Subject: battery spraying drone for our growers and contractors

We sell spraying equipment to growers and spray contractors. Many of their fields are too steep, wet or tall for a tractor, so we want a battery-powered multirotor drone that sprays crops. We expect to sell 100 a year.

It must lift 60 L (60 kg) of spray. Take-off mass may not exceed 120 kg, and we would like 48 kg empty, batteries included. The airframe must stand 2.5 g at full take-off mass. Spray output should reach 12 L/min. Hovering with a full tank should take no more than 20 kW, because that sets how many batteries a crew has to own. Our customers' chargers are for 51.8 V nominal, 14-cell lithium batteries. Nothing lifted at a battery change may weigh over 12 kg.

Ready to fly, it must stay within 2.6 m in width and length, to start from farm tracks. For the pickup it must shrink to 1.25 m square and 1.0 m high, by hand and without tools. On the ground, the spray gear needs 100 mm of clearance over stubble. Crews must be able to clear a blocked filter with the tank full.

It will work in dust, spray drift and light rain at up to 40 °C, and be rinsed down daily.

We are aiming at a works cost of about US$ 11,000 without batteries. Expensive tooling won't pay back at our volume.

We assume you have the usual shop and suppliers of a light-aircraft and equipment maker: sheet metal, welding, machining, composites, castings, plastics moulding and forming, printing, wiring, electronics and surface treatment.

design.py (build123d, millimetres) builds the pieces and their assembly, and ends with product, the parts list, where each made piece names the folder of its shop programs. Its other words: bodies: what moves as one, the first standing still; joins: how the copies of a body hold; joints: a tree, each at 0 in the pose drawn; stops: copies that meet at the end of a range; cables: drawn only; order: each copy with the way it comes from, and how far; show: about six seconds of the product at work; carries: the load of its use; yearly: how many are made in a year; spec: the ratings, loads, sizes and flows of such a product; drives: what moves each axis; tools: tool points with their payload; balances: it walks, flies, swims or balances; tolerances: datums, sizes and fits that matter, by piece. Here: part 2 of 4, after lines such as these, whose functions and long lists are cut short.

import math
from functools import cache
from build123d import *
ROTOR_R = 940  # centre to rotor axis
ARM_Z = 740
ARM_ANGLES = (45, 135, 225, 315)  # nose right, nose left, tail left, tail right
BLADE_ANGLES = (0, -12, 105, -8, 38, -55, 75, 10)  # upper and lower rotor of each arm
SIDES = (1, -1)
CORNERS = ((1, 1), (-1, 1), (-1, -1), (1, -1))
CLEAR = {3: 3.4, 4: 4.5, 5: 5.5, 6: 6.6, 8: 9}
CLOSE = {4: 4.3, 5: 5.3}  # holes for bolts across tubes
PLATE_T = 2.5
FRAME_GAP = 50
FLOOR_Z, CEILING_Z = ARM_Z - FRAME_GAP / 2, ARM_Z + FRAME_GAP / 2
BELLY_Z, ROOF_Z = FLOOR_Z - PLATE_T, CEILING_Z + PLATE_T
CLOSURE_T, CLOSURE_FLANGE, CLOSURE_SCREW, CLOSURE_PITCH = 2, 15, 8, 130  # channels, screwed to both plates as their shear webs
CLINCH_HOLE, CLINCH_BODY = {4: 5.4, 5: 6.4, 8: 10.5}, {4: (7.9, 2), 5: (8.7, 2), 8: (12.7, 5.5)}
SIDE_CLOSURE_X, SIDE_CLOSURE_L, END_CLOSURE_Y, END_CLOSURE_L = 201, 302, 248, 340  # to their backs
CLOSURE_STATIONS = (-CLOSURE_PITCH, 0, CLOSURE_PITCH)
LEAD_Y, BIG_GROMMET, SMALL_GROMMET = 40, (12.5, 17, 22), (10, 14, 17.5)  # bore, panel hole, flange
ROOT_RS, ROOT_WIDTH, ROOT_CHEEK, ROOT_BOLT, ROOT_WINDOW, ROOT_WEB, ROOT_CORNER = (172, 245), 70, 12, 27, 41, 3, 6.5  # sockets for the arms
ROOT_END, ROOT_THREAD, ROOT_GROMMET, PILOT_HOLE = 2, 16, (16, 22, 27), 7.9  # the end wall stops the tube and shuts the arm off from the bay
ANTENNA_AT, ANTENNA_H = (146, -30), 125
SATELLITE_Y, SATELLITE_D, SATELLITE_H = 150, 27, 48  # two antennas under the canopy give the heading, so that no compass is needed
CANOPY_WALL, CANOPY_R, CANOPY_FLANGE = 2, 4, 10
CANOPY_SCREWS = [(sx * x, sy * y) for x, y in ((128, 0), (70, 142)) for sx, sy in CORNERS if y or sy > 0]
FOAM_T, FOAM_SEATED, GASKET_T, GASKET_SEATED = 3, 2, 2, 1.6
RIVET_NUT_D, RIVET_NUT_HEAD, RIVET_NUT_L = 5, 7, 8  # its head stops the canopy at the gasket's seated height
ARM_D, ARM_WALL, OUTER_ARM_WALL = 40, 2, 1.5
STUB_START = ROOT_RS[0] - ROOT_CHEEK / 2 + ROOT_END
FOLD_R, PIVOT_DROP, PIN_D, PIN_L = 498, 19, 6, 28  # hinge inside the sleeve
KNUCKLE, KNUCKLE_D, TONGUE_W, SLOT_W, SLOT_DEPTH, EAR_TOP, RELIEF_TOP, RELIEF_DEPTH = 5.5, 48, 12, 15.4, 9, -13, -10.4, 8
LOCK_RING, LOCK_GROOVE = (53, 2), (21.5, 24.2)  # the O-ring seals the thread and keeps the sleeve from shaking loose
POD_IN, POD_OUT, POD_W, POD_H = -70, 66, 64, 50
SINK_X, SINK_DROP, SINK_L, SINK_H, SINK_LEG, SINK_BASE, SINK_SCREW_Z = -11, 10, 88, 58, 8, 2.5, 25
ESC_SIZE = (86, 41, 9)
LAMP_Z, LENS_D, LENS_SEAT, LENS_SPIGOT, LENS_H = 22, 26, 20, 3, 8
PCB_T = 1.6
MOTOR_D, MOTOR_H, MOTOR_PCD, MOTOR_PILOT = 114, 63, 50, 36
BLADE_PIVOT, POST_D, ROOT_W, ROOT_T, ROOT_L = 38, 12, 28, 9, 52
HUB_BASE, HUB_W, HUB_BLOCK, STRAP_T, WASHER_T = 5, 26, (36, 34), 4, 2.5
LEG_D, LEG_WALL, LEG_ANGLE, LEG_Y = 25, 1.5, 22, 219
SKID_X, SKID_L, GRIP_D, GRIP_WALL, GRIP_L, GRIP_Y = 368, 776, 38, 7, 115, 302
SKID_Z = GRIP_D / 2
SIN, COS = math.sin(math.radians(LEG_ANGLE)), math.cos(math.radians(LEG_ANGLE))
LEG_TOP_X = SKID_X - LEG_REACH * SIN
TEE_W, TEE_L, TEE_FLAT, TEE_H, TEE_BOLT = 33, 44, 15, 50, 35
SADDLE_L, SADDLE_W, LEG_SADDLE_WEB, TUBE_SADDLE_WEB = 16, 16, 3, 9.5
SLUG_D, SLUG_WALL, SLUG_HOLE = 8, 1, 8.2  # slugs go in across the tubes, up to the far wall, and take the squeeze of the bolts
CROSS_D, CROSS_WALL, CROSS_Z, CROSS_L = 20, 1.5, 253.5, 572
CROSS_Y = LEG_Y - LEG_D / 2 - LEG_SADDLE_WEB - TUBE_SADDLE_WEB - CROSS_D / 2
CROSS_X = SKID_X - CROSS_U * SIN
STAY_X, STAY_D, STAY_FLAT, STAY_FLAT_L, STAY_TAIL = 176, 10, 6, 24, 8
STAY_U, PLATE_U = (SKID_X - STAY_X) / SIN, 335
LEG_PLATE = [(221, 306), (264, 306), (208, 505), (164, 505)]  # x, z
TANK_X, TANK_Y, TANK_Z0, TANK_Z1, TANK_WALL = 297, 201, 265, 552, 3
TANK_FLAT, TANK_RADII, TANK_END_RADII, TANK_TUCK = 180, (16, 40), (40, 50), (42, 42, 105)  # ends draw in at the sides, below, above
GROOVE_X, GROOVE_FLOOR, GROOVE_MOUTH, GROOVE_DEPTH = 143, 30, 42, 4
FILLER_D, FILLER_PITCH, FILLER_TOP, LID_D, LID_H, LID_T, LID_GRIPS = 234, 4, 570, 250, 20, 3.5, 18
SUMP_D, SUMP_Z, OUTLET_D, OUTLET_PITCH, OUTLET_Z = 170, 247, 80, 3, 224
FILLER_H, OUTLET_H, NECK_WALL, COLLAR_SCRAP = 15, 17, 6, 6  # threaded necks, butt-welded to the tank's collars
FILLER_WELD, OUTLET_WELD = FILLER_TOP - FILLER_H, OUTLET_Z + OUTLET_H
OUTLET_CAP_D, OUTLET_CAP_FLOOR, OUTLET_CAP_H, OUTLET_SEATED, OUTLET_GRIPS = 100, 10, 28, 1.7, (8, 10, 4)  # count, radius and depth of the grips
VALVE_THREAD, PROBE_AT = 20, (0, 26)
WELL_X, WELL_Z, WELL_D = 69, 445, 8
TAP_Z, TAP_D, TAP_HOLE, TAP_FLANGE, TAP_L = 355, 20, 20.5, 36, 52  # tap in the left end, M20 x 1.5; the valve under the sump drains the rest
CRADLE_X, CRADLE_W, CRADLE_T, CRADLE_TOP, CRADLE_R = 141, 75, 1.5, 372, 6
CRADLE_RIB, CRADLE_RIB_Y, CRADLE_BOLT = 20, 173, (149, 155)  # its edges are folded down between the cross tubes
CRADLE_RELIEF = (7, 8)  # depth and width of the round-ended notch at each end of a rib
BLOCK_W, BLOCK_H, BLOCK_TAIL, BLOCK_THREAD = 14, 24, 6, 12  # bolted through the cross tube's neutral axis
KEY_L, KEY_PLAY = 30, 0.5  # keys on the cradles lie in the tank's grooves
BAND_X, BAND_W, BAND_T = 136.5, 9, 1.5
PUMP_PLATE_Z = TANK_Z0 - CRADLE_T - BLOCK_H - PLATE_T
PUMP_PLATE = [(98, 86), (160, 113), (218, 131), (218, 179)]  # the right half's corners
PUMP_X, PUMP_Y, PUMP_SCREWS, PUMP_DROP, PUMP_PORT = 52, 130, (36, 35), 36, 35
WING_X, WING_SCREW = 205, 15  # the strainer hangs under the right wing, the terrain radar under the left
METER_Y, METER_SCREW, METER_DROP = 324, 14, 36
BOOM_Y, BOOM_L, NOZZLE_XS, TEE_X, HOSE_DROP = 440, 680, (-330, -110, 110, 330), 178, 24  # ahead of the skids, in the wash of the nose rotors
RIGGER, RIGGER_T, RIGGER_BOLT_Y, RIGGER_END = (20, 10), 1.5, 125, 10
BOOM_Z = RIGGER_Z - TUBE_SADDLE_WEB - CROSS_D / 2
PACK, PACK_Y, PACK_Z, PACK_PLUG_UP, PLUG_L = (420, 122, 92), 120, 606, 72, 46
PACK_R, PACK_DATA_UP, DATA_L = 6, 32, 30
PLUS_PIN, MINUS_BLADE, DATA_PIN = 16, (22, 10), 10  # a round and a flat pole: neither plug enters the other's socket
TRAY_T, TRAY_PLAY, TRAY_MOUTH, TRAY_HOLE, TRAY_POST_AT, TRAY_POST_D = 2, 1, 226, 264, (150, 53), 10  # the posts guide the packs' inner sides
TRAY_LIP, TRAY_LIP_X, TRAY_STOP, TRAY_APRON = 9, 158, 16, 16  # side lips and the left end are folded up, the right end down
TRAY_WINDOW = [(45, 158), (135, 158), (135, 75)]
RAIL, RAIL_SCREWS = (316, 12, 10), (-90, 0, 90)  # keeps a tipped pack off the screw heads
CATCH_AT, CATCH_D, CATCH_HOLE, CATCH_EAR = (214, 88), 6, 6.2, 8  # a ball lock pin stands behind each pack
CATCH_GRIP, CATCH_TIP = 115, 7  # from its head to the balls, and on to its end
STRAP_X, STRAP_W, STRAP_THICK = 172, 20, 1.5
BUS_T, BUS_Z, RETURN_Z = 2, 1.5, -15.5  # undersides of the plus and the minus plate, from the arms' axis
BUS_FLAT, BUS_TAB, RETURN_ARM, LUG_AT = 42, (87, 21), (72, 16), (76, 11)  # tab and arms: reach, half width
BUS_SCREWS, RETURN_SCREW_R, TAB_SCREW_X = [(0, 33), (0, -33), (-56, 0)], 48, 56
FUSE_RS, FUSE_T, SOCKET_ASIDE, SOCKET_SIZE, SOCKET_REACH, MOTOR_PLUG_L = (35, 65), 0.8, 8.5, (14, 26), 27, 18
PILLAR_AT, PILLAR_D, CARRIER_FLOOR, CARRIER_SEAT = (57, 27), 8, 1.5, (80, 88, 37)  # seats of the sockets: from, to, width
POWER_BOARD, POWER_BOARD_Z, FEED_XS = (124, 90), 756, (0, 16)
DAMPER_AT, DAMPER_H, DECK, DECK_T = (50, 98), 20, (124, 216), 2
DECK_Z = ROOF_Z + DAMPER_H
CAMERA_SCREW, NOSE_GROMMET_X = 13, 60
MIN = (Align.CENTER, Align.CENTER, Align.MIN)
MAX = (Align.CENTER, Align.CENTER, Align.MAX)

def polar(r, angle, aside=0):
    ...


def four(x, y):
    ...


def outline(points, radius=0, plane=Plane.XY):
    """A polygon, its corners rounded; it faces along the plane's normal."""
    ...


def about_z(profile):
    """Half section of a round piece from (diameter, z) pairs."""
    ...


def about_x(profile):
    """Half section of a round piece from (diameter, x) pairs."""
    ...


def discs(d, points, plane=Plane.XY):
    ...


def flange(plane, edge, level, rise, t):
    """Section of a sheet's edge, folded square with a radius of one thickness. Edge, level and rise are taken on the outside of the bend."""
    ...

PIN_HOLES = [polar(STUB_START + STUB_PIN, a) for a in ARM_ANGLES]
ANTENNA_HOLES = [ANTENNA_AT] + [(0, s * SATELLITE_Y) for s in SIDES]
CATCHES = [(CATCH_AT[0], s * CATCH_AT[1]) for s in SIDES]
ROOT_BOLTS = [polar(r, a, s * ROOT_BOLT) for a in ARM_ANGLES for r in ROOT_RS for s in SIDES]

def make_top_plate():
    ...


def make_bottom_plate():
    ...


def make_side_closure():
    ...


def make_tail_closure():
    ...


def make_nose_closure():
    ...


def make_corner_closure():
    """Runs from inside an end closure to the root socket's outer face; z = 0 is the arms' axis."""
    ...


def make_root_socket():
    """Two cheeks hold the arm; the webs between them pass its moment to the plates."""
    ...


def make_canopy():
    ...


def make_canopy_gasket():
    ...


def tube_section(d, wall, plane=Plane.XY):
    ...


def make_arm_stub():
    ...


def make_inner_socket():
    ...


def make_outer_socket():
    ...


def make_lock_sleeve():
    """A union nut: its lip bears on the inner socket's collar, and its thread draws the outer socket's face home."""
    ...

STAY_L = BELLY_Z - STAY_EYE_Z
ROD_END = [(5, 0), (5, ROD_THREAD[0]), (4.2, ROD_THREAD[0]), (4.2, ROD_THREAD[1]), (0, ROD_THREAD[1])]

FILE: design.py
def slug_ends(d, wall):
    """From the tube's axis: where a slug meets the far wall, and where it meets the saddle."""
    return [round(side * math.sqrt(r ** 2 - SLUG_D ** 2 / 4), 2) for side, r in ((-1, d / 2 - wall), (1, d / 2))]


def slug(d, wall):
    start, end = slug_ends(d, wall)
    with BuildPart() as part:
        extrude(tube_section(SLUG_D, SLUG_WALL, Plane.XY.offset(start)), end - start)
    return part.part


def make_leg_slug():
    return slug(LEG_D, LEG_WALL)


def make_tube_slug():
    return slug(CROSS_D, CROSS_WALL)


CROSS_HOLES = [(s * x, side) for x, side in ((CROSS_X, 1), (CRADLE_BOLT[0], -1)) for s in SIDES]  # place, and the side that its slug goes in from


def make_cross_tube():
    with BuildPart() as part:
        extrude(tube_section(CROSS_D, CROSS_WALL, Plane.YZ), CROSS_L / 2, both=True)
        for x, side in CROSS_HOLES:
            extrude(discs(CLOSE[5], [(x, 0)], Plane.XZ), side * CROSS_D, mode=Mode.SUBTRACT)
            extrude(discs(SLUG_HOLE, [(x, 0)], Plane.XZ), -side * CROSS_D, mode=Mode.SUBTRACT)
    return part.part


def make_leg_plate():
    with BuildPart() as part:
        extrude(outline(LEG_PLATE, 3), PLATE_T / 2, both=True)
        with Locations(*[(SKID_X - u * SIN, SKID_Z + u * COS) for u in (PLATE_U, STAY_U)]):
            Hole(CLEAR[5] / 2)
    return part.part


def make_stay():
    """The eye is at the origin; the top end is tapped M5."""
    with BuildPart() as part:
        revolve(about_z([(0, -STAY_TAIL), (STAY_D - 2, -STAY_TAIL), (STAY_D, 1 - STAY_TAIL), (STAY_D, STAY_L)] + [(d, STAY_L - z) for d, z in ROD_END]), Axis.Z)
        with Locations(*[(0, s * (STAY_FLAT + STAY_D) / 2, -STAY_TAIL) for s in SIDES]):
            Box(STAY_D, STAY_D, STAY_FLAT_L, align=MIN, mode=Mode.SUBTRACT)
        extrude(discs(CLOSE[5], [(0, 0)], Plane.XZ), STAY_D, both=True, mode=Mode.SUBTRACT)
    return part.part


# Tank and spray gear

def tank_section(x, side, below, above, radii):
    """The tank across x, drawn in from its full size at the sides, below and above."""
    with BuildSketch(Plane.YZ.offset(x)) as sketch:
        with Locations((0, TANK_Z0 + below)):
            Rectangle(2 * (TANK_Y - side), TANK_Z1 - TANK_Z0 - below - above, align=(Align.CENTER, Align.MIN))
        fillet(sketch.vertices().group_by(Axis.Y)[0], radii[0])
        fillet(sketch.vertices().group_by(Axis.Y)[-1], radii[1])
    return sketch.sketch


@cache
def tank_body(wall):
    """The tank's outside, or with a wall its room; both collars are moulded shut beyond their mouths."""
    lean = wall * math.tan(math.atan2(GROOVE_DEPTH, (GROOVE_MOUTH - GROOVE_FLOOR) / 2) / 2)
    middle = [(0, 0), (GROOVE_X - GROOVE_MOUTH / 2 - lean, 0), (GROOVE_X - GROOVE_FLOOR / 2 - lean, GROOVE_DEPTH),
              (GROOVE_X + GROOVE_FLOOR / 2 + lean, GROOVE_DEPTH), (GROOVE_X + GROOVE_MOUTH / 2 + lean, 0), (TANK_FLAT, 0)]
    end = []
    for k in range(10):
        out, tuck = math.sin(k * math.pi / 18), 1 - math.cos(k * math.pi / 18)
        radii = [a + (b - a) * tuck - wall * (1 - tuck) for a, b in zip(TANK_RADII, TANK_END_RADII)]
        end.append(tank_section(TANK_FLAT + (TANK_X - TANK_FLAT - wall) * out, *[wall + (t - wall) * tuck for t in TANK_TUCK], radii))
    filler, outlet = (d - 2 * (NECK_WALL - TANK_WALL) for d in (FILLER_D, OUTLET_D))
    slope = wall * math.tan(math.atan2(TANK_Z0 - SUMP_Z, (SUMP_D - outlet) / 2) / 2)
    with BuildPart() as part:
        loft([tank_section(x, *[wall + deep] * 3, [r - wall - deep for r in TANK_RADII]) for x, deep in middle], ruled=True)
        loft(end)
        mirror(about=Plane.YZ)
        revolve(about_z([(0, TANK_Z1 - 10), (filler - 0.8 * wall, TANK_Z1 - 10), (filler - 0.8 * wall, TANK_Z1 - wall), (filler - 2 * wall, TANK_Z1 + 1 - wall / 2),
                         (filler - 2 * wall, FILLER_WELD + COLLAR_SCRAP - wall), (0, FILLER_WELD + COLLAR_SCRAP - wall)]), Axis.Z)
        revolve(about_z([(0, TANK_Z0 + 10), (SUMP_D - 2 * slope, TANK_Z0 + 10), (SUMP_D - 2 * slope, TANK_Z0 + wall), (outlet - 2 * wall, SUMP_Z + 0.7 * wall),
                         (outlet - 2 * wall, OUTLET_WELD - COLLAR_SCRAP + wall), (0, OUTLET_WELD - COLLAR_SCRAP + wall)]), Axis.Z)
    return part.part


def make_tank():
    with BuildPart() as part:
        add(tank_body(0))
        add(tank_body(TANK_WALL), mode=Mode.SUBTRACT)
        split(bisect_by=Plane.XY.offset(FILLER_WELD), keep=Keep.BOTTOM)
        split(bisect_by=Plane.XY.offset(OUTLET_WELD), keep=Keep.TOP)
        extrude(discs(WELL_D, [(s * WELL_X, WELL_Z) for s in SIDES], Plane.XZ), TANK_Y + 1, both=True, mode=Mode.SUBTRACT)
        extrude(discs(TAP_HOLE, [(0, TAP_Z)], Plane.YZ), -TANK_X - 1, mode=Mode.SUBTRACT)
    return part.part


FILLER_BORE, OUTLET_BORE = FILLER_D - 2 * NECK_WALL, OUTLET_D - 2 * NECK_WALL
FILLER_OUTSIDE = [(FILLER_D - 2, FILLER_H), (FILLER_D, FILLER_H - 1), (FILLER_D, 0)]
OUTLET_OUTSIDE = [(OUTLET_D - 3, OUTLET_H), (OUTLET_D, OUTLET_H - 1.5), (OUTLET_D, 0)]
OUTLET_INSIDE = [(OUTLET_D - 6, OUTLET_H), (OUTLET_BORE, OUTLET_H - 1.5), (OUTLET_BORE, 0)]  # a narrow land, so that a hand can seat the seal


def make_filler_neck():
    """Threaded outside; z = 0 is welded to the tank, and the seal lies on the other end."""
    with BuildPart() as part:
        revolve(about_z(FILLER_OUTSIDE + [(FILLER_BORE, 0), (FILLER_BORE, FILLER_H)]), Axis.Z)
    return part.part


def make_outlet_neck():
    with BuildPart() as part:
        revolve(about_z(OUTLET_OUTSIDE + OUTLET_INSIDE[::-1]), Axis.Z)
    return part.part


LID_GRIP_H, BREATHER_HOLE = 12, 12.5
LID_INSIDE = [(FILLER_D + 2, LID_T - LID_H), (FILLER_D, LID_T - LID_H + 1), (FILLER_D, -6), (FILLER_D + 1, -6), (FILLER_D + 1, 0)]
LID_OUTSIDE = [(LID_D - 5, LID_T), (LID_D, LID_T - 2.5), (LID_D, LID_T - LID_H)]
OUTLET_CAP_TOP, OUTLET_GRIP_H = OUTLET_CAP_H - OUTLET_CAP_FLOOR, 19
OUTLET_CAP_INSIDE = [(OUTLET_D + 2, OUTLET_CAP_TOP), (OUTLET_D, OUTLET_CAP_TOP - 1), (OUTLET_D, 6), (OUTLET_D + 1, 6), (OUTLET_D + 1, 0)]
OUTLET_CAP_OUTSIDE = [(OUTLET_CAP_D - 4, -OUTLET_CAP_FLOOR), (OUTLET_CAP_D, 2 - OUTLET_CAP_FLOOR), (OUTLET_CAP_D, OUTLET_CAP_TOP)]


def make_filler_lid():
    """z = 0 is the seal's seat."""
    with BuildPart() as part:
        revolve(about_z([(BREATHER_HOLE, 0), (BREATHER_HOLE, LID_T)] + LID_OUTSIDE + LID_INSIDE), Axis.Z)
        with BuildSketch(Plane.XY.offset(LID_T)):
            with PolarLocations(LID_D / 2 + 8, LID_GRIPS):
                Circle(10)
        extrude(amount=-LID_GRIP_H, mode=Mode.SUBTRACT)
    return part.part


def make_outlet_cap():
    """z = 0 is the seal's seat."""
    with BuildPart() as part:
        revolve(about_z([(0, -OUTLET_CAP_FLOOR)] + OUTLET_CAP_OUTSIDE + OUTLET_CAP_INSIDE + [(0, 0)]), Axis.Z)
        count, radius, depth = OUTLET_GRIPS
        with BuildSketch(Plane.XY.offset(-OUTLET_CAP_FLOOR)):
            with PolarLocations(OUTLET_CAP_D / 2 + radius - depth, count):
                Circle(radius)
        extrude(amount=OUTLET_GRIP_H, mode=Mode.SUBTRACT)
        Hole(VALVE_THREAD / 2)  # M20 x 1.5
        with Locations(PROBE_AT):
            Hole(12 / 2)  # M12 x 1.5
    return part.part


def make_lid_seal():
    with BuildPart() as part:
        extrude(tube_section(FILLER_D + 2, 8), FOAM_T)  # sprung into the relief behind the lid's thread
    return part.part


def make_outlet_seal():
    with BuildPart() as part:
        extrude(tube_section(OUTLET_D + 1, 6), GASKET_T)
    return part.part


CRADLE_HOLES = [(CRADLE_BOLT[0] - CRADLE_X, s * CRADLE_BOLT[1]) for s in SIDES]


def cradle_reliefs():
    depth, width = CRADLE_RELIEF
    with BuildSketch() as sketch:
        with Locations(*four(CRADLE_W / 2, CRADLE_RIB_Y + width / 2)):
            SlotOverall(2 * depth, width)
    return sketch.sketch


def make_cradle():
    """z = 0 is the face that the tank stands on."""
    high = CRADLE_TOP - TANK_Z0
    with BuildPart() as part:
        with BuildSketch(Plane.YZ):
            for grow, mode in ((CRADLE_T, Mode.ADD), (0, Mode.SUBTRACT)):
                with Locations((0, high)):
                    RectangleRounded(2 * (TANK_Y + grow), 2 * (high + grow), CRADLE_R + grow, mode=mode)
        extrude(amount=CRADLE_W / 2, both=True)
        split(bisect_by=Plane.XY.offset(high), keep=Keep.BOTTOM)
        fillet(part.edges().filter_by(Axis.Y).group_by(Axis.Z)[-1], 4)
        for side in SIDES:
            with Locations((side * CRADLE_W / 2, 0)):
                Box(6 * CRADLE_T, 2 * CRADLE_RIB_Y, CRADLE_T, align=MAX, mode=Mode.SUBTRACT)
            extrude(flange(Plane.XZ, side * CRADLE_W / 2, 0, -CRADLE_RIB, CRADLE_T), CRADLE_RIB_Y, both=True)
        extrude(cradle_reliefs(), -CRADLE_T, mode=Mode.SUBTRACT)
        with Locations(*CRADLE_HOLES):
            Hole(CLEAR[5] / 2)
    return part.part


BLOCK_SEAT = CROSS_Y - CRADLE_BOLT[1] - CROSS_D / 2


def make_cradle_block():
    """The cradle lies on z = 0, and the cross tube runs along x on the +y side."""
    seat = Plane.XZ.offset(-BLOCK_SEAT - 1)
    with BuildPart() as part:
        with Locations((0, -BLOCK_TAIL)):
            Box(BLOCK_W, BLOCK_TAIL + BLOCK_SEAT + 2.2, BLOCK_H, align=(Align.CENTER, Align.MIN, Align.MAX))
        extrude(discs(CROSS_D, [(BLOCK_SEAT + CROSS_D / 2, -CROSS_D / 2)], Plane.YZ), BLOCK_W, both=True, mode=Mode.SUBTRACT)
        Hole(5 / 2)  # M5
        for d, depth in ((5, BLOCK_THREAD), (4.2, BLOCK_THREAD + 2)):  # M5
            extrude(discs(d, [(0, -CROSS_D / 2)], seat), depth + 1, mode=Mode.SUBTRACT)
    return part.part


KEY_SECTION = [(s * (w / 2 - KEY_PLAY), z) for s in SIDES for w, z in ((GROOVE_MOUTH, 0), (GROOVE_FLOOR, GROOVE_DEPTH))[::s]]
KEY_SCREW, KEY_SINK = CRADLE_BOLT[0] - GROOVE_X, 11.2


def make_tank_key():
    with BuildPart() as part:
        extrude(outline(KEY_SECTION, plane=Plane.XZ), KEY_L / 2, both=True)
        with Locations((KEY_SCREW, 0, GROOVE_DEPTH)):
            CounterSinkHole(CLEAR[5] / 2, KEY_SINK / 2, counter_sink_angle=90)
    return part.part


PUMP_HOLES = [(s * PUMP_X + dx, PUMP_Y + dy) for s in SIDES for dx, dy in four(*PUMP_SCREWS)]
METER_HOLES = [(s * CRADLE_BOLT[0], METER_Y + t * METER_SCREW) for s in SIDES for t in SIDES]
WING_HOLES = [(s * WING_X, CRADLE_BOLT[1] + t * WING_SCREW) for s in SIDES for t in SIDES]
RIGGER_SPAN = (RIGGER_BOLT_Y - RIGGER_END, BOOM_Y + RIGGER_END)
RIGGER_HOLES = [(y, CLEAR[5]) for y in (RIGGER_BOLT_Y, CRADLE_BOLT[1], BOOM_Y)] + [(METER_Y + s * METER_SCREW, CLEAR[3]) for s in SIDES]


def make_pump_plate():
    with BuildPart() as part:
        extrude(outline(PUMP_PLATE + [(-x, y) for x, y in PUMP_PLATE[::-1]], 8), PLATE_T)
        with BuildSketch():
            with Locations(*[(s * PUMP_X, PUMP_Y) for s in SIDES]):
                RectangleRounded(76, 50, 10)
        extrude(amount=PLATE_T, mode=Mode.SUBTRACT)
        with Locations(*PUMP_HOLES, *WING_HOLES):
            Hole(CLEAR[4] / 2)
        with Locations(*[(s * CRADLE_BOLT[0], y) for s in SIDES for y in (CRADLE_BOLT[1], RIGGER_BOLT_Y)]):
            Hole(CLEAR[5] / 2)
    return part.part


def make_outrigger():
    """A channel that carries the boom; x runs toward the nose, and the back lies on z = 0."""
    (width, high), (start, end) = RIGGER, RIGGER_SPAN
    with BuildPart() as part:
        with BuildSketch(Plane.YZ.offset(start)):
            Rectangle(width, high, align=(Align.CENTER, Align.MIN))
            with Locations((0, RIGGER_T)):
                Rectangle(width - 2 * RIGGER_T, high, align=(Align.CENTER, Align.MIN), mode=Mode.SUBTRACT)
        extrude(amount=end - start)
        for x, d in RIGGER_HOLES:
            with Locations((x, 0)):
                Hole(d / 2)
    return part.part


def make_boom():
    with BuildPart() as part:
        extrude(tube_section(CROSS_D, CROSS_WALL, Plane.YZ), BOOM_L / 2, both=True)
        with Locations(*[(s * CRADLE_BOLT[0], 0) for s in SIDES]):
            Hole(CLOSE[5] / 2)
            Cylinder(SLUG_HOLE / 2, CROSS_D, align=MIN, mode=Mode.SUBTRACT)
    return part.part


# Battery tray, power and avionics

TRAY_Z = PACK_Z - TRAY_T
TRAY_POST_L = BELLY_Z - PACK_Z
TRAY_X, TRAY_Y = (v + TRAY_PLAY + TRAY_T for v in (PACK[0] / 2, PACK_Y + PACK[1] / 2))  # outside the stop and the lips
TRAY_FLAT = (2 * TRAY_T - TRAY_X, TRAY_MOUTH - 2 * TRAY_T, TRAY_Y - 2 * TRAY_T)  # between the bends: from x, to x, half width
RETURN_SCREWS = [polar(RETURN_SCREW_R, a) for a in ARM_ANGLES] + [(TAB_SCREW_X, 0)]
FUSE_HOLES, TERMINAL_HOLES = ([polar(r, a, s * SOCKET_ASIDE) for a in ARM_ANGLES for s in SIDES] for r in FUSE_RS)


def tray_floor():
    left, right, half = TRAY_FLAT
    with BuildSketch() as sketch:
        with Locations((left, 0)):
            Rectangle(right - left, 2 * half, align=(Align.MIN, Align.CENTER))
        Circle(TRAY_HOLE / 2, mode=Mode.SUBTRACT)
        with Locations(*four(STRAP_X, PACK_Y - PACK[1] / 2 - STRAP_THICK / 2)):
            RectangleRounded(STRAP_W + 2, 4, 1.5, mode=Mode.SUBTRACT)
        with Locations(*four(*TRAY_POST_AT)):
            Circle(CLEAR[5] / 2, mode=Mode.SUBTRACT)
        with Locations(*CATCHES):
            Circle(CATCH_HOLE / 2, mode=Mode.SUBTRACT)
        for sx, sy in CORNERS:
            add(outline([(sx * x, sy * y) for x, y in TRAY_WINDOW], 8), mode=Mode.SUBTRACT)
    return sketch.sketch


def make_battery_tray():
    """The packs slide in over the right end, between lips and posts, up to the stop; both folded ends are its cross beams."""
    with BuildPart() as part:
        extrude(tray_floor(), TRAY_T)
        for side in SIDES:
            extrude(flange(Plane.YZ, side * TRAY_Y, 0, TRAY_T + TRAY_LIP, TRAY_T), TRAY_LIP_X, both=True)
        extrude(flange(Plane.XZ, -TRAY_X, 0, TRAY_T + TRAY_STOP, TRAY_T), TRAY_FLAT[2], both=True)
        extrude(flange(Plane.XZ, TRAY_MOUTH, TRAY_T, -TRAY_T - TRAY_APRON, TRAY_T), TRAY_FLAT[2], both=True)
    return part.part


def make_pack_rail():
    """z = 0 lies under the bottom plate; both ends are ramps."""
    length, width, high = RAIL
    with BuildPart() as part:
        extrude(outline([(length / 2, 0), (-length / 2, 0), (high - length / 2, -high), (length / 2 - high, -high)], plane=Plane.XZ), width / 2, both=True)
        with Locations(*[(x, 0) for x in RAIL_SCREWS]):
            Hole(2.3 / 2)
    return part.part


def make_tray_post():
    """Tapped M5 at both ends."""
    ends = ROD_END[::-1] + [(TRAY_POST_D, 0)]
    with BuildPart() as part:
        revolve(about_z(ends + [(d, TRAY_POST_L - z) for d, z in ends[::-1]]), Axis.Z)
    return part.part


def make_bus_plate():
    """Plus: the tab for the two pack leads points to -x, and eight fuses start from its rim."""
    reach, half = BUS_TAB
    with BuildPart() as part:
        with BuildSketch() as sketch:
            RegularPolygon(BUS_FLAT, 8, major_radius=False, rotation=22.5)
            Rectangle(reach, 2 * half, align=(Align.MAX, Align.CENTER))
            with PolarLocations(sum(FUSE_RS) / 2, 4, 45):  # room for the fuses' bodies
                Rectangle(sum(FUSE_RS) - 2 * BUS_FLAT, 2 * SOCKET_ASIDE + 13, mode=Mode.SUBTRACT)
            fillet(sketch.vertices().group_by(Axis.X)[0], 4)
        extrude(amount=BUS_T)
        for d, holes in ((CLINCH_HOLE[5], FUSE_HOLES), (CLINCH_HOLE[8], four(*LUG_AT)[1:3]), (CLEAR[3], BUS_SCREWS)):
            with Locations(*holes):
                Hole(d / 2)
    return part.part


def make_return_plate():
    """Minus: the tab points to +x, and each arm of the cross carries two motor sockets."""
    (reach, half), (arm_reach, arm_half) = BUS_TAB, RETURN_ARM
    with BuildPart() as part:
        with BuildSketch() as sketch:
            for angle in ARM_ANGLES[:2]:
                Rectangle(2 * arm_reach, 2 * arm_half, rotation=angle)
            Rectangle(reach, 2 * half, align=(Align.MIN, Align.CENTER))
            fillet(sketch.vertices(), 2)
        extrude(amount=BUS_T)
        for d, holes in ((CLEAR[5], TERMINAL_HOLES), (CLINCH_HOLE[8], four(*LUG_AT)[::3]), (CLEAR[3], RETURN_SCREWS)):
            with Locations(*holes):
                Hole(d / 2)
    return part.part


def make_bus_carrier():
    """An insulating floor with bosses for the two plates, seats for the sockets, and pillars for the power board; z = 0 is the arms' axis."""
    floor, pillars, (near, far, width) = Plane.XY.offset(FLOOR_Z - ARM_Z), four(*PILLAR_AT), CARRIER_SEAT
    low, bed = floor.origin.Z, RETURN_Z + BUS_T
    with BuildPart() as part:
        with BuildSketch(floor):
            for angle in ARM_ANGLES[:2]:
                Rectangle(2 * far, width, rotation=angle)
            RectangleRounded(2 * BUS_TAB[0] + 6, 2 * PILLAR_AT[1] + PILLAR_D + 14, 8)
        extrude(amount=CARRIER_FLOOR)
        for points, top in ((RETURN_SCREWS, RETURN_Z), (BUS_SCREWS, BUS_Z), (pillars, POWER_BOARD_Z - ARM_Z)):
            extrude(discs(PILLAR_D, points, floor), top - low)
            extrude(discs(2.3, points, Plane.XY.offset(top)), -min(11, top - low - CARRIER_FLOOR), mode=Mode.SUBTRACT)
        extrude(discs(2.3, pillars, floor), 12, mode=Mode.SUBTRACT)
        with Locations(floor):
            with PolarLocations((near + far) / 2, 4, 45):
                Box(far - near, width, bed + 5 - low, align=MIN)
                with Locations(*[(0, s * SOCKET_ASIDE, bed - low) for s in SIDES]):
                    Box(far - near, SOCKET_SIZE[0] + 0.5, 5, align=MIN, mode=Mode.SUBTRACT)
    return part.part


def make_power_board():
    with BuildPart() as part:
        Box(*POWER_BOARD, PCB_T, align=MIN)
        with Locations(*four(*PILLAR_AT)):
            Hole(3.2 / 2)
        with Locations(*[(x, 0) for x in FEED_XS]):  # for the two supply wires
            Hole(1.8 / 2)
    return part.part


def make_deck():
    with BuildPart() as part:
        with BuildSketch():
            RectangleRounded(*DECK, 14)
            with Locations((48, 0), (-48, 0)):
                SlotOverall(70, 14, rotation=90, mode=Mode.SUBTRACT)  # cable ways
            with Locations(*four(*DAMPER_AT)):
                Circle(CLEAR[3] / 2, mode=Mode.SUBTRACT)
        extrude(amount=DECK_T)
    return part.part


# Standard parts and bought units

def make_screw(d, length, head="cap"):
    """ISO 4762 cap screws, ISO 7380 button heads and pan-head tapping screws."""
    across = {"cap": {4: 7, 5: 8.5}, "button": {3: 5.7, 4: 7.6, 5: 9.5, 6: 10.5, 8: 14}, "pan": {2.2: 4.2, 2.9: 5.5}}[head][d]
    high, top = {"cap": (d, 0.9), "button": (0.55 * d, 0.5), "pan": (0.8 * d, 0.7)}[head]
    rim = {"cap": 0.9, "button": 0.3, "pan": 0.55}[head] * high
    with BuildPart() as part:
        revolve(about_z([(0, -length), (0.8 * d, -length), (d, 0.12 * d - length), (d, 0), (across, 0), (across, rim), (top * across, high), (0, high)]), Axis.Z)
        with BuildSketch(Plane.XY.offset(high)):
            RegularPolygon(0.27 * top * across, 6)
        extrude(amount=-high / 2, mode=Mode.SUBTRACT)
    return part.part


def make_sunk_screw(d, length):
    """ISO 10642; the head's face lies on z = 0."""
    with BuildPart() as part:
        revolve(about_z([(0, -length), (0.8 * d, -length), (d, 0.1 * d - length), (d, -0.62 * d), (2.24 * d, 0), (0, 0)]), Axis.Z)
        extrude(hexagon(0.6 * d), -0.4 * d, mode=Mode.SUBTRACT)
    return part.part


def make_nut(d, flats, high, collar=0):
    with BuildPart() as part:
        with BuildSketch():
            RegularPolygon(flats / 2, 6, major_radius=False)
        extrude(amount=high)
        if collar:
            Cylinder(0.45 * flats, high + collar, align=MIN)
        Hole(d / 2)
    return part.part


def make_ring(bore, d, high):
    """Washers, bearing rings and cable ties."""
    with BuildPart() as part:
        extrude(tube_section(d, (d - bore) / 2), high)
    return part.part


def make_pin(d, length):
    with BuildPart() as part:
        Cylinder(d / 2, length, align=MIN)
        chamfer(part.edges().filter_by(GeomType.CIRCLE), d / 10)
    return part.part


def make_o_ring(bore, cord):
    with BuildPart() as part:
        Torus((bore + cord) / 2, cord / 2)
    return part.part


def make_rivet_nut():
    """Drawn without the bulge that setting raises under the plate"""
    with BuildPart() as part:
        revolve(about_z([(3, FOAM_SEATED), (RIVET_NUT_HEAD, FOAM_SEATED), (RIVET_NUT_HEAD, 0), (RIVET_NUT_D, 0), (RIVET_NUT_D, -RIVET_NUT_L), (3, -RIVET_NUT_L)]), Axis.Z)
    return part.part


def make_clinch_nut(d):
    across, high = CLINCH_BODY[d]
    with BuildPart() as part:
        revolve(about_z([(d, high), (across, high), (across, 0), (CLINCH_HOLE[d], 0), (CLINCH_HOLE[d], -0.9), (d, -0.9)]), Axis.Z)
    return part.part


def make_standoff():
    with BuildPart() as part:
        extrude(hexagon(5.5), FRAME_GAP)
        Cylinder(3 / 2, FRAME_GAP + 8, align=MIN)
        Cylinder(3 / 2, 8, align=MIN, mode=Mode.SUBTRACT)
    return part.part


def make_cable_tie():
    with BuildPart() as part:
        extrude(tube_section(ARM_D + 2.8, 1.4, Plane.YZ), 4, both=True)
        with Locations((0, 0, -ARM_D / 2 - 0.5)):
            Box(11, 9, 6, align=MAX)
    return part.part


def make_grommet(bore, hole, flange, t=CLOSURE_T):
    with BuildPart() as part:
        revolve(about_z([(bore, -2), (flange - 2, -2), (flange, 0), (hole, 0), (hole, t), (flange, t), (flange - 2, t + 2), (bore, t + 2)]), Axis.Z)
    return part.part


def make_controller():
    with BuildPart() as part:
        Box(*ESC_SIZE, align=MIN)
    return part.part


def make_skid_cap():
    with BuildPart() as part:
        revolve(about_z([(0, 0), (LEG_D - 0.4, 0), (LEG_D - 0.4, -24), (30, -24), (32, 1), (26, 4), (0, 4)]), Axis.Z)
    return part.part


def make_tube_plug():
    bore = CROSS_D - 2 * CROSS_WALL + 0.08
    with BuildPart() as part:
        revolve(about_z([(0, 2), (CROSS_D - 2, 2), (CROSS_D, 1), (CROSS_D, 0), (bore, 0), (bore, -4.5), (bore - 1, -5.5), (bore - 4, -5.5), (bore - 4, 0), (0, 0)]), Axis.Z)
    return part.part


def pole(side):
    """The section of a pack's plug: round for plus on the left, flat for minus on the right."""
    with BuildSketch(Plane.YZ) as sketch:
        if side < 0:
            Circle(PLUS_PIN / 2)
        else:
            SlotOverall(*MINUS_BLADE, rotation=90)
    return sketch.sketch


def data_pole():
    with BuildSketch(Plane.YZ) as sketch:
        Circle(DATA_PIN / 2)
        with Locations((0, DATA_PIN - 1.5)):  # key
            Rectangle(DATA_PIN, DATA_PIN, mode=Mode.SUBTRACT)
    return sketch.sketch


def make_pack():
    length, width, high = PACK
    with BuildPart() as part:
        Box(length, width, high, align=MIN)
        fillet(part.edges(), PACK_R)
        for side in SIDES:
            for section, up in ((pole(side), PACK_PLUG_UP), (data_pole(), PACK_DATA_UP)):
                extrude(Pos(side * length / 2, 0, up) * section, -side * 14, mode=Mode.SUBTRACT)
    return part.part


def make_pack_plug(side):
    with BuildPart() as part:
        revolve(about_x([(0, 0), (25, 0), (28, 2), (28, 14), (25, 16), (25, 22), (28, 24), (28, 34), (16, PLUG_L), (0, PLUG_L)]), Axis.X)
        extrude(pole(side), -13)
        chamfer(part.faces().sort_by(Axis.X)[0].edges(), 1)
    return part.part


def make_data_plug():
    with BuildPart() as part:
        revolve(about_x([(0, 0), (16, 0), (16, DATA_L - 10), (11, DATA_L), (0, DATA_L)]), Axis.X)
        extrude(data_pole(), -13)
    return part.part


def make_pack_pin():
    """z = 0 lies on the bottom plate's ear; the balls at its tip spring out under the tray, and the button lets them in."""
    length = CATCH_GRIP + CATCH_TIP
    with BuildPart() as part:
        revolve(about_z([(0, -length), (CATCH_D - 2, -length), (CATCH_D, 2 - length), (CATCH_D, 0), (12, 0), (12, 3), (9, 5), (9, 13), (15, 16), (15, 19), (6, 19), (6, 22), (0, 22)]), Axis.Z)
        with Locations(*[(0, s * (CATCH_D / 2 - 0.7), -CATCH_GRIP - 1) for s in SIDES]):
            Sphere(1.2)
    return part.part


def make_pack_strap():
    wide, high = PACK[1], PACK[2] + TRAY_T
    with BuildPart() as part:
        with BuildSketch(Plane.YZ) as sketch:
            for grow, mode in ((STRAP_THICK, Mode.ADD), (0, Mode.SUBTRACT)):
                with BuildSketch(mode=mode) as loop:
                    with Locations((0, high / 2)):
                        Rectangle(wide + 2 * grow, high + 2 * grow)
                    fillet(loop.vertices().group_by(Axis.Y)[-1], PACK_R + grow)
                    fillet(loop.vertices().group_by(Axis.Y)[0], 1 + grow)
        extrude(sketch.sketch, STRAP_W / 2, both=True)
    return part.part


def make_tank_band():
    """Drawn tight over the tank's groove, the cradle and both cross tubes."""
    top = TANK_RADII[1]
    right = [(CROSS_Y, CROSS_Z, CROSS_D / 2), (TANK_Y - CRADLE_R, TANK_Z0 + CRADLE_R, CRADLE_R + CRADLE_T), (TANK_Y - 2, CRADLE_TOP, 2 + CRADLE_T), (TANK_Y - top, TANK_Z1 - top, top - GROOVE_DEPTH)]
    wheels = right + [(-y, z, r) for y, z, r in right[::-1]]
    leave = [math.atan2(b[1] - a[1], b[0] - a[0]) - math.acos((a[2] - b[2]) / math.dist(a[:2], b[:2])) for a, b in zip(wheels, wheels[1:] + wheels[:1])]
    with BuildPart() as part:
        for grow, mode in ((BAND_T, Mode.ADD), (0, Mode.SUBTRACT)):
            on = lambda k, angle: Vector(wheels[k][:2]) + Vector(math.cos(angle), math.sin(angle)) * (wheels[k][2] + grow)
            with BuildSketch(Plane.YZ):
                with BuildLine():
                    for k, angle in enumerate(leave):
                        RadiusArc(on(k, leave[k - 1]), on(k, angle), -wheels[k][2] - grow)
                        Line(on(k, angle), on((k + 1) % len(wheels), angle))
                make_face()
            extrude(amount=BAND_W / 2, both=True, mode=mode)
    return part.part


def make_well_nut():
    with BuildPart() as part:
        revolve(about_z([(4, 1.5), (12, 1.5), (12, 0), (WELL_D + 0.85, 0), (WELL_D + 0.85, -TANK_WALL), (WELL_D + 1, -TANK_WALL - 1.5), (WELL_D, -13), (0, -13), (0, -11), (4, -11)]), Axis.Z)
    return part.part

def hexagon(flats, z=0):
    with BuildSketch(Plane.XY.offset(z)) as sketch:
        RegularPolygon(flats / 2, 6, major_radius=False)
    return sketch.sketch


def make_breather():
    with BuildPart() as part:
        extrude(hexagon(19), 3)
        revolve(about_z([(0, -10), (12, -10), (12, 3), (17, 3), (15, 5), (0, 5)]), Axis.Z)
        Hole(1.5)
    return part.part


def make_drain_tap():
    """Drawn shut: stem toward -z, lever toward +y, spout toward -y."""
    plug = Plane.XZ.shift_origin((0, 0, TAP_L - 13))
    with BuildPart() as part:
        revolve(about_z([(12, -16), (TAP_D, -16), (TAP_D, 0), (TAP_FLANGE, 0), (TAP_FLANGE, 4), (22, 6), (22, TAP_L - 13), (0, TAP_L - 13), (0, 20), (12, 20)]), Axis.Z)
        extrude(discs(26, [(0, 0)], plug), 14, both=True)
        extrude(discs(16, [(0, 0)], plug), 30, both=True)
        extrude(discs(11, [(0, 0)], plug.offset(8)), 22, mode=Mode.SUBTRACT)
        with Locations((0, 33, TAP_L - 13)):
            Box(40, 12, 6)
    return part.part


OUTLET_SEAT_Z = OUTLET_Z - OUTLET_SEATED
OUTLET_FACE_Z = OUTLET_SEAT_Z - OUTLET_CAP_FLOOR
HOSE_Z = PUMP_PLATE_Z - PUMP_DROP
PUMP_REACH, METER_REACH, MOUTH_REACH = 70, 32, 22
VALVE_DROP, VALVE_REACH, VALVE_H, VALVE_PLUG, VALVE_BORE, LEVER_W = 24, 42, 38, 24, 12, 12
VALVE_CHAMBER, VALVE_SPINDLE, VALVE_PLAY = 20, 10, 0.06
STRAINER_REACH, STRAINER_PORT, STRAINER_HEAD, BOWL_THREAD, BOWL_L = 46, 10, 50, (40, 2, 8), 55  # the bowl's thread: diameter, pitch, length
COLLET_D = {8: 13, 12: 18, 16: 24}  # push-in mouths by the size of the hose; their claws and seals are left out


def make_tank_valve():
    """Fed from above through its swivel stem; the 16 hose to the strainer leaves toward +x, the drain spout toward -x."""
    port = lambda d: discs(d, [(0, -VALVE_DROP)], Plane.YZ)
    with BuildPart() as part:
        extrude(hexagon(24), -6)
        revolve(about_z([(0, 9), (VALVE_THREAD, 9), (VALVE_THREAD, -6), (32, -9), (32, -VALVE_H - 5), (0, -VALVE_H - 5)]), Axis.Z)
        with Locations((0, -LEVER_W / 2, -VALVE_H)):  # what is left stops the lever at both ends
            Box(40, 40, 5, align=(Align.CENTER, Align.MIN, Align.MAX), mode=Mode.SUBTRACT)
        extrude(port(COLLET_D[16]), VALVE_REACH)
        extrude(port(16), -VALVE_REACH)
        extrude(port(VALVE_BORE), VALVE_REACH, both=True, mode=Mode.SUBTRACT)
        Hole(VALVE_BORE / 2)
        with Locations((0, 0, -VALVE_DROP)):
            Cylinder((VALVE_PLUG + VALVE_PLAY) / 2, VALVE_CHAMBER + VALVE_PLAY, mode=Mode.SUBTRACT)
            Cylinder((VALVE_SPINDLE + VALVE_PLAY) / 2, VALVE_H, align=MAX, mode=Mode.SUBTRACT)
    return part.part


def make_valve_lever():
    """It points the way that the liquid takes: spray, shut toward the nose, or drain."""
    with BuildPart() as part:
        with Locations((0, 0, -VALVE_DROP)):
            Cylinder(VALVE_PLUG / 2, VALVE_CHAMBER)
            Cylinder(VALVE_SPINDLE / 2, VALVE_H + 1 - VALVE_DROP, align=MAX)
        with Locations((0, 0, -VALVE_H - 1)):
            Cylinder(VALVE_SPINDLE / 2, 5, align=MAX)
            Box(55, LEVER_W, 5, align=(Align.MIN, Align.CENTER, Align.MAX))
        Cylinder(VALVE_BORE / 2 + 0.5, VALVE_DROP + 7, align=MAX, mode=Mode.SUBTRACT)
        extrude(discs(VALVE_BORE, [(0, -VALVE_DROP)], Plane.YZ), VALVE_PLUG, mode=Mode.SUBTRACT)
    return part.part


def make_line_strainer():
    """The head: foot at z = 0, one mouth for 16 hose toward -y, two for 12 hose toward +y."""
    inlet, outlets = [(0, -PUMP_DROP)], [(s * STRAINER_PORT, -PUMP_DROP) for s in SIDES]
    with BuildPart() as part:
        Box(14, 40, PUMP_DROP - 14, align=MAX)
        extrude(discs(48, [(0, 0)], Plane.XY.offset(-STRAINER_HEAD)), STRAINER_HEAD - PUMP_DROP + 14)
        extrude(discs(COLLET_D[16], inlet, Plane.XZ), STRAINER_REACH)
        extrude(discs(COLLET_D[12], outlets, Plane.XZ), -STRAINER_REACH)
        extrude(discs(VALVE_BORE, inlet, Plane.XZ), STRAINER_REACH, mode=Mode.SUBTRACT)
        extrude(discs(9, outlets, Plane.XZ), -STRAINER_REACH, mode=Mode.SUBTRACT)
        extrude(discs(BOWL_THREAD[0], [(0, 0)], Plane.XY.offset(-STRAINER_HEAD)), STRAINER_HEAD - PUMP_DROP + 10, mode=Mode.SUBTRACT)
        extrude(discs(4, [(0, s * WING_SCREW) for s in SIDES]), -10, mode=Mode.SUBTRACT)
    return part.part


def make_strainer_bowl():
    """z = 0 lies under the head. The screen, which comes out with the bowl, and the O-ring are left out"""
    d, _, length = BOWL_THREAD
    with BuildPart() as part:
        revolve(about_z([(0, -BOWL_L), (d - 4, -BOWL_L), (d + 4, 4 - BOWL_L), (d + 4, 0), (d, 0), (d, length - 1), (d - 6, length - 1), (d - 6, 3 - BOWL_L), (0, 3 - BOWL_L)]), Axis.Z)
        with Locations((0, 0, -BOWL_L / 2)):
            with PolarLocations(d / 2 + 3, 6):
                Box(6, 3, BOWL_L - 16)
    return part.part


def make_level_probe():
    with BuildPart() as part:
        extrude(hexagon(17), -5)
        revolve(about_z([(0, 17), (9, 12), (9, 8), (12, 8), (12, -5), (14, -5), (14, -20), (0, -20)]), Axis.Z)
    return part.part


def make_pump():
    """Foot at z = 0, head toward -y, 140 x 95 x 70; the inlet at -x takes 12 hose, the outlet at +x takes 8."""
    across = lambda y: Plane.XZ.offset(-y).shift_origin((0, y, -PUMP_DROP))
    with BuildPart() as part:
        Box(84, 82, 4, align=MAX)
        extrude(discs(10, four(*PUMP_SCREWS)), -11)
        with BuildSketch(across(-5)):
            RectangleRounded(95, 68, 22)
        extrude(amount=50)
        extrude(discs(56, [(0, 0)], across(62)), 68)
        with Locations((0, 15, -2)):
            Box(30, 44, 10, align=MAX)
        for side, hose in ((-1, 12), (1, 8)):
            extrude(discs(COLLET_D[hose], [(side * PUMP_PORT, 0)], across(-PUMP_REACH)), -16)
            extrude(discs(0.75 * hose, [(side * PUMP_PORT, 0)], across(-PUMP_REACH)), -20, mode=Mode.SUBTRACT)
        extrude(discs(8.06, [(0, 0)], across(62)), 40, mode=Mode.SUBTRACT)
        extrude(discs(4, four(*PUMP_SCREWS)), -10, mode=Mode.SUBTRACT)
    return part.part


def make_pump_shaft():
    with BuildPart() as part:
        revolve(about_z([(0, 22.1), (8, 22.1), (8, 62.2), (46, 62.2), (46, 68), (40, PUMP_REACH), (0, PUMP_REACH)]), Axis.Z)
        with Locations((0, 0, PUMP_REACH)):
            with PolarLocations(15, 6):
                Hole(3, 4)
    return part.part


def make_flow_meter():
    line = Plane.XZ.shift_origin((0, 0, -METER_DROP))
    with BuildPart() as part:
        Box(14, 36, METER_DROP, align=MAX)
        extrude(discs(26, [(0, 0)], line), 20, both=True)
        extrude(discs(COLLET_D[8], [(0, 0)], line), METER_REACH, both=True)
        extrude(discs(5.5, [(0, 0)], line), METER_REACH, both=True, mode=Mode.SUBTRACT)
        extrude(discs(3, [(0, s * METER_SCREW) for s in SIDES]), -8, mode=Mode.SUBTRACT)
    return part.part


def boom_clip():
    return tube_section(CROSS_D + 8, 4, Plane.YZ)


def make_nozzle():
    """Clip round the boom, hose mouth toward +x, drip valve toward +y, fan tip below."""
    with BuildPart() as part:
        extrude(boom_clip(), 8, both=True)
        revolve(about_z([(0, -12), (16, -12), (16, -44), (24, -44), (24, -56), (12, -58), (10, -64), (2, -64), (2, -58), (6, -56), (6, 4 - HOSE_DROP), (0, 4 - HOSE_DROP)]), Axis.Z)
        extrude(discs(20, [(0, -33)], Plane.XZ.offset(-5)), -15)
        extrude(discs(COLLET_D[8], [(0, -HOSE_DROP)], Plane.YZ.offset(4)), MOUTH_REACH - 4)
        extrude(discs(5, [(0, -HOSE_DROP)], Plane.YZ), MOUTH_REACH, mode=Mode.SUBTRACT)
    return part.part


def make_hose_tee():
    with BuildPart() as part:
        extrude(boom_clip(), 8, both=True)
        with Locations((0, 0, -12)):
            Box(14, 14, HOSE_DROP - 5, align=MAX)
        for d, mode in ((COLLET_D[8], Mode.ADD), (5, Mode.SUBTRACT)):
            extrude(discs(d, [(0, -HOSE_DROP)], Plane.YZ), MOUTH_REACH, both=True, mode=mode)
            extrude(discs(d - 0.2, [(0, -HOSE_DROP)], Plane.XZ), MOUTH_REACH, mode=mode)
    return part.part


def make_terrain_radar():
    with BuildPart() as part:
        with BuildSketch():
            RectangleRounded(64, 56, 8)
        extrude(amount=-18)
        extrude(discs(4, [(0, s * WING_SCREW) for s in SIDES]), -10, mode=Mode.SUBTRACT)
    return part.part


def make_obstacle_radar():
    with BuildPart() as part:
        with BuildSketch():
            RectangleRounded(110, 70, 12)
        extrude(amount=22)
        fillet(part.faces().sort_by(Axis.Z)[-1].edges(), 6)
        with BuildSketch():
            SlotCenterToCenter(2 * WELL_X, 18)
        extrude(amount=3)
        with Locations((WELL_X, 0), (-WELL_X, 0)):
            Hole(CLEAR[4] / 2)
    return part.part


def make_camera():
    with BuildPart() as part:
        with BuildSketch():
            RectangleRounded(36, 30, 4)
        extrude(amount=18)
        Cylinder(8, 30, align=MIN)
        extrude(discs(3, [(s * CAMERA_SCREW, 0) for s in SIDES]), 8, mode=Mode.SUBTRACT)
    return part.part


def make_antenna():
    with BuildPart() as part:
        revolve(about_z([(0, -9), (6, -9), (6, 0), (13, 0), (13, 22), (11, 26), (9, ANTENNA_H - 2), (6, ANTENNA_H), (0, ANTENNA_H)]), Axis.Z)
    return part.part


def make_damper():
    with BuildPart() as part:
        half = [(0, 7), (3, 7), (3, 0), (12, 0), (12, 3), (9, 8)]
        revolve(about_z(half + [(d, DAMPER_H - z) for d, z in half[::-1]]), Axis.Z)
    return part.part


def make_module(width, length, high, sockets):
    """A cased electronic unit with a row of sockets along each side."""
    with BuildPart() as part:
        with BuildSketch():
            RectangleRounded(width, length, 5)
        extrude(amount=high)
        chamfer(part.faces().sort_by(Axis.Z)[-1].edges(), 1.5)
        with Locations((0, 0, high / 2)):
            with GridLocations(width, 14, 2, sockets):
                Box(4, 10, 5, mode=Mode.SUBTRACT)
    return part.part


def make_satellite_antenna():
    with BuildPart() as part:
        Cylinder(SATELLITE_D / 2, SATELLITE_H, align=MIN)
        fillet(part.faces().sort_by(Axis.Z)[-1].edges(), 6)
        Cylinder(6 / 2, 9, align=MAX)
    return part.part


def motor_pair(grow, x):
    """The keyed outline of a motor socket and its plug; it stands on z = 0."""
    y, top = SOCKET_SIZE[0] / 2 + grow, SOCKET_SIZE[1] + grow
    return outline([(y, -grow), (y, top - 3), (y - 3, top), (3 - y, top), (-y, top - 3), (-y, -grow)], plane=Plane.YZ.offset(x))


def make_motor_socket():
    """Its minus terminal is screwed onto the return plate at the origin; the fuse is screwed onto its plus terminal."""
    high = BUS_Z - RETURN_Z
    with BuildPart() as part:
        extrude(motor_pair(0, 7), SOCKET_REACH - 7)
        extrude(motor_pair(-1.5, SOCKET_REACH), -14, mode=Mode.SUBTRACT)
        Box(14, SOCKET_SIZE[0], high, align=MIN)
        extrude(discs(5, [(0, 0)]), 7, mode=Mode.SUBTRACT)
        extrude(discs(5, [(0, 0)], Plane.XY.offset(high)), -8, mode=Mode.SUBTRACT)
    return part.part


def make_motor_plug():
    with BuildPart() as part:
        extrude(motor_pair(0, 0), MOTOR_PLUG_L)
        extrude(motor_pair(-1.5, 0), -13)
    return part.part


def make_fuse():
    pitch = FUSE_RS[1] - FUSE_RS[0]
    with BuildPart() as part:
        Box(pitch + 11, 12, FUSE_T, align=MIN)
        Box(15, 12, 8)
        with GridLocations(pitch, 0, 2, 1):
            Hole(CLEAR[5] / 2)
    return part.part


LUG_T, LUG_L, LUG_UP, FEED_T, FEED_L, FEED_UP = 3, 34, 6, 0.8, 20, 2


def make_lug(t, length, up):
    """The palm is 15 wide, and passes a closure's hole ahead of the grommet."""
    with BuildPart() as part:
        Cylinder(15 / 2, t, align=MIN)
        Box(length / 2 + 2, 1.5 * up, t, align=(Align.MIN, Align.CENTER, Align.MIN))
        extrude(discs(2 * up - 0.2, [(0, up)], Plane.YZ.offset(length / 2 - 2)), length / 2 + 2)
        Hole(4.2)
    return part.part


# Places

FLIP = Rot(180, 0, 0)
UP_X, UP_Y, DOWN_Y = Rot(0, 90, 0), Rot(-90, 0, 0), Rot(90, 0, 0)  # these turn z onto +x, +y and -y
ARMS = [Pos(0, 0, ARM_Z) * Rot(0, 0, a) for a in ARM_ANGLES]
FOLDS = [arm * Pos(FOLD_R, 0, 0) for arm in ARMS]
PODS = [arm * Pos(ROTOR_R, 0, 0) for arm in ARMS]
HALVES = [pod * Rot(turn, 0, 0) for pod in PODS for turn in (0, 180)]
MOTORS = [half * Pos(0, 0, POD_H) for half in HALVES]
ROTORS = [motor * Rot(0, 0, (-1) ** j * (BLADE_ANGLES[j] - ARM_ANGLES[j // 2])) for j, motor in enumerate(MOTORS)]
HUBS = [rotor * Pos(0, 0, MOTOR_H) for rotor in ROTORS]
POSTS = [hub * Rot(0, 0, a) * Pos(BLADE_PIVOT, 0, 0) for hub in HUBS for a in (0, 180)]
BLADES = [post * Pos(0, 0, HUB_BASE + WASHER_T + ROOT_T / 2) * Rot(180 * (i // 2 % 2), 0, 0) for i, post in enumerate(POSTS)]
SINKS = [half * Pos(SINK_X, POD_W / 2, -(-1) ** j * SINK_DROP) * UP_Y for j, half in enumerate(HALVES)]
COVERS = [pod * Pos(POD_OUT, 0, 0) * Plane.YZ.location for pod in PODS]
LAMPS = [cover * Pos(0, LAMP_Z, 0) for cover in COVERS]
OUTWARD = {1: UP_Y, -1: DOWN_Y}
HANDS = {1: Rot(0, 0, 0), -1: Rot(0, 0, 180)}
LEGS = [Pos(sx * SKID_X, sy * LEG_Y, SKID_Z) * Rot(0, -sx * LEG_ANGLE, 0) for sx, sy in CORNERS]
LEG_SOCKETS = [Pos(sx * LEG_TOP_X, sy * LEG_Y, BELLY_Z) * HANDS[sx] for sx, sy in CORNERS]
CLOSURES = [Rot(0, 0, a) * Pos(0, back, ARM_Z) * DOWN_Y for a, back in ((-90, SIDE_CLOSURE_X), (90, SIDE_CLOSURE_X), (180, END_CLOSURE_Y), (0, END_CLOSURE_Y))]
*FLANKS, TAIL, NOSE = CLOSURES
FLANGE_SCREWS = [Pos(x, s * FRAME_GAP / 2, CLOSURE_SCREW) * OUTWARD[s] for s in SIDES for x in CLOSURE_STATIONS]
CANOPY = Pos(0, 0, ROOF_Z + FOAM_SEATED)
LID, OUTLET = Pos(0, 0, FILLER_TOP + FOAM_SEATED), Pos(0, 0, OUTLET_SEAT_Z)
WELLS = [Pos(sx * WELL_X, sy * TANK_Y, WELL_Z) * OUTWARD[sy] for sx, sy in CORNERS]
DRAIN = HANDS[-1] * Pos(TANK_X, 0, TAP_Z) * Plane.YZ.location
VALVE, STRAINER, RADAR = Pos(0, 0, OUTLET_FACE_Z), *[Pos(s * WING_X, CRADLE_BOLT[1], PUMP_PLATE_Z) for s in SIDES]
PUMPS = [Pos(s * PUMP_X, PUMP_Y, PUMP_PLATE_Z) * HANDS[-1] for s in SIDES]
CROSS_TUBES = [HANDS[s] * Pos(0, CROSS_Y, CROSS_Z) for s in SIDES]
BLOCKS = [Pos(sx * CRADLE_BOLT[0], sy * CRADLE_BOLT[1], TANK_Z0 - CRADLE_T) * HANDS[sy] for sx, sy in CORNERS]
BUS, RETURN = Pos(0, 0, ARM_Z + BUS_Z), Pos(0, 0, ARM_Z + RETURN_Z)
LUGS = [(BUS if sx < 0 else RETURN) * Pos(sx * LUG_AT[0], sy * LUG_AT[1], BUS_T) * HANDS[sx] for sx, sy in CORNERS]
FEEDS = [lug * Pos(0, 0, LUG_T) * HANDS[-1] for lug in LUGS[:2]]
MOTOR_SOCKETS = [arm * Pos(FUSE_RS[1], s * SOCKET_ASIDE, RETURN_Z + BUS_T) for arm in ARMS for s in SIDES]
PACK_ENDS = [Pos(sx * PACK[0] / 2, sy * PACK_Y, PACK_Z + PACK_PLUG_UP) * HANDS[sx] for sx in SIDES for sy in SIDES]
DATA_ENDS = [HANDS[s] * Pos(PACK[0] / 2, -PACK_Y, PACK_Z + PACK_DATA_UP) for s in SIDES]
ON_DECK = Pos(0, 0, DECK_Z + DECK_T)
FLIGHT_CONTROLLER, RECEIVER, RECEIVER_Y = (58, 90, 20, 5), (46, 36, 14, 2), -76
TUBE_SLUGS = [tube * Pos(x, 0, 0) * OUTWARD[side] for tube in CROSS_TUBES for x, side in CROSS_HOLES] + [Pos(s * CRADLE_BOLT[0], BOOM_Y, BOOM_Z) for s in SIDES]
LEG_TUBES = [leg * HANDS[sy] * Pos(0, 0, TEE_FLAT) for leg, (_, sy) in zip(LEGS, CORNERS)]
PLATE_STACK = LEG_D / 2 + LEG_SADDLE_WEB + PLATE_T


def on_legs(u, out, turn=Rot(0, 0, 0)):
    """A place on each leg, u up from the skid and out toward nose or tail; z points that way."""
    return [leg * Pos(0, sy * out, u) * OUTWARD[sy] * turn for leg, (_, sy) in zip(LEGS, CORNERS)]


def level(points, z, turn=Rot(0, 0, 0)):
    return [Pos(x, y, z) * turn for x, y in points]


if __name__ == "__main__":
    cap = {size: make_screw(*size) for size in ((4, 5), (4, 10), (4, 12), (4, 35), (4, 40), (5, 12), (5, 30), (5, 65))}
    button = {size: make_screw(*size, "button") for size in ((3, 8), (3, 10), (3, 12), (4, 8), (4, 10), (4, 12), (4, 20), (5, 8), (5, 12), (5, 30), (5, 40), (5, 45), (6, 16), (8, 10))}
    tapping = {size: make_screw(*size, "pan") for size in ((2.2, 6.5), (2.9, 9.5), (2.9, 13))}
    nut4, nut5 = make_nut(4, 7, 3.2, 1.8), make_nut(5, 8, 4.7, 1.5)
    each = lambda places, piece: [place * piece for place in places]
    within = lambda frames, *places: [frame * place for frame in frames for place in places]
    cradle_bolts, boom_bolts, rigger_bolts = four(*CRADLE_BOLT), four(CRADLE_BOLT[0], BOOM_Y)[:2], four(CRADLE_BOLT[0], RIGGER_BOLT_Y)[:2]
    pillars, along_leg = four(*PILLAR_AT), Rot(0, 0, 90)
    assembly = Compound(children=[
        Pos(0, 0, BELLY_Z) * make_bottom_plate(),  # Bottom plate-1
        Pos(0, 0, CEILING_Z) * make_top_plate(),  # Top plate-1
        *each(FLANKS, make_side_closure()),  # Side closure
        TAIL * make_tail_closure(),  # Tail closure-1
        NOSE * make_nose_closure(),  # Nose closure-1
        *each([Pos(0, 0, ARM_Z) * HANDS[sy] * Rot(0, 90 - 90 * sx * sy, 0) for sx, sy in CORNERS], make_corner_closure()),  # Corner closure
        *each(within(within(CLOSURES, *FLANGE_SCREWS), Pos(0, 0, -CLOSURE_T) * FLIP), make_clinch_nut(4)),  # Clinch nut
        *each(within(within(CLOSURES, *FLANGE_SCREWS), Pos(0, 0, PLATE_T)), button[4, 8]),  # Closure screw
        *each(within(FLANKS, Pos(LEAD_Y, 0), Pos(-LEAD_Y, 0)), make_grommet(*BIG_GROMMET)),  # Lead grommet
        *each(FLANKS + [NOSE * Pos(s * NOSE_GROMMET_X, 0) for s in SIDES], make_grommet(*SMALL_GROMMET)),  # Cable grommet
        *each(within(ARMS, Pos(sum(ROOT_RS) / 2, 0, 0)), make_root_socket()),  # Root socket
        *each(within(ARMS, Pos(STUB_START - ROOT_END, 0, 0) * UP_X), make_grommet(*ROOT_GROMMET, ROOT_END)),  # Root grommet
        *each(level(ROOT_BOLTS, ROOF_Z) + level(ROOT_BOLTS, BELLY_Z, FLIP), button[6, 16]),  # Root bolt
        *each(level(four(*DAMPER_AT), FLOOR_Z), make_standoff()),  # Standoff
        *each(level(four(*DAMPER_AT), BELLY_Z, FLIP), button[3, 8]),  # Standoff screw
        *each(level(PIN_HOLES, CEILING_Z) + level(PIN_HOLES, FLOOR_Z, FLIP), button[4, 8]),  # Stub screw
        CANOPY * make_canopy(),  # Canopy-1
        Pos(0, 0, ROOF_Z) * make_canopy_gasket(),  # Canopy gasket-1
        *each(level(CANOPY_SCREWS, ROOF_Z), make_rivet_nut()),  # Rivet nut
        *each(within([CANOPY], *level(CANOPY_SCREWS, CANOPY_WALL)), button[3, 10]),  # Canopy screw
        Pos(*ANTENNA_AT, ROOF_Z) * make_antenna(),  # Radio antenna-1
        *each(level(ANTENNA_HOLES[1:], ROOF_Z), make_satellite_antenna()),  # Satellite antenna
        *each(level(ANTENNA_HOLES, CEILING_Z, FLIP), make_nut(6, 10, 5.2)),  # Antenna nut
        *each(within(ARMS, Pos(STUB_START, 0, 0)), make_arm_stub()),  # Arm stub
        *each(FOLDS, make_inner_socket()),  # Inner socket
        *each(FOLDS, make_outer_socket()),  # Outer socket
        *each(FOLDS, make_lock_sleeve()),  # Lock sleeve
        *each(within(FOLDS, Pos(sum(LOCK_GROOVE) / 2, 0, 0) * UP_X), make_o_ring(*LOCK_RING)),  # Lock seal
        *each(within(FOLDS, Pos(0, -PIN_L / 2, -PIVOT_DROP) * UP_Y), make_pin(PIN_D, PIN_L)),  # Hinge pin
        *each(within(FOLDS, *[Pos(0, s * SLOT_W / 2, -PIVOT_DROP) * OUTWARD[-s] for s in SIDES]), make_ring(6.4, 12, 1.6)),  # Hinge washer
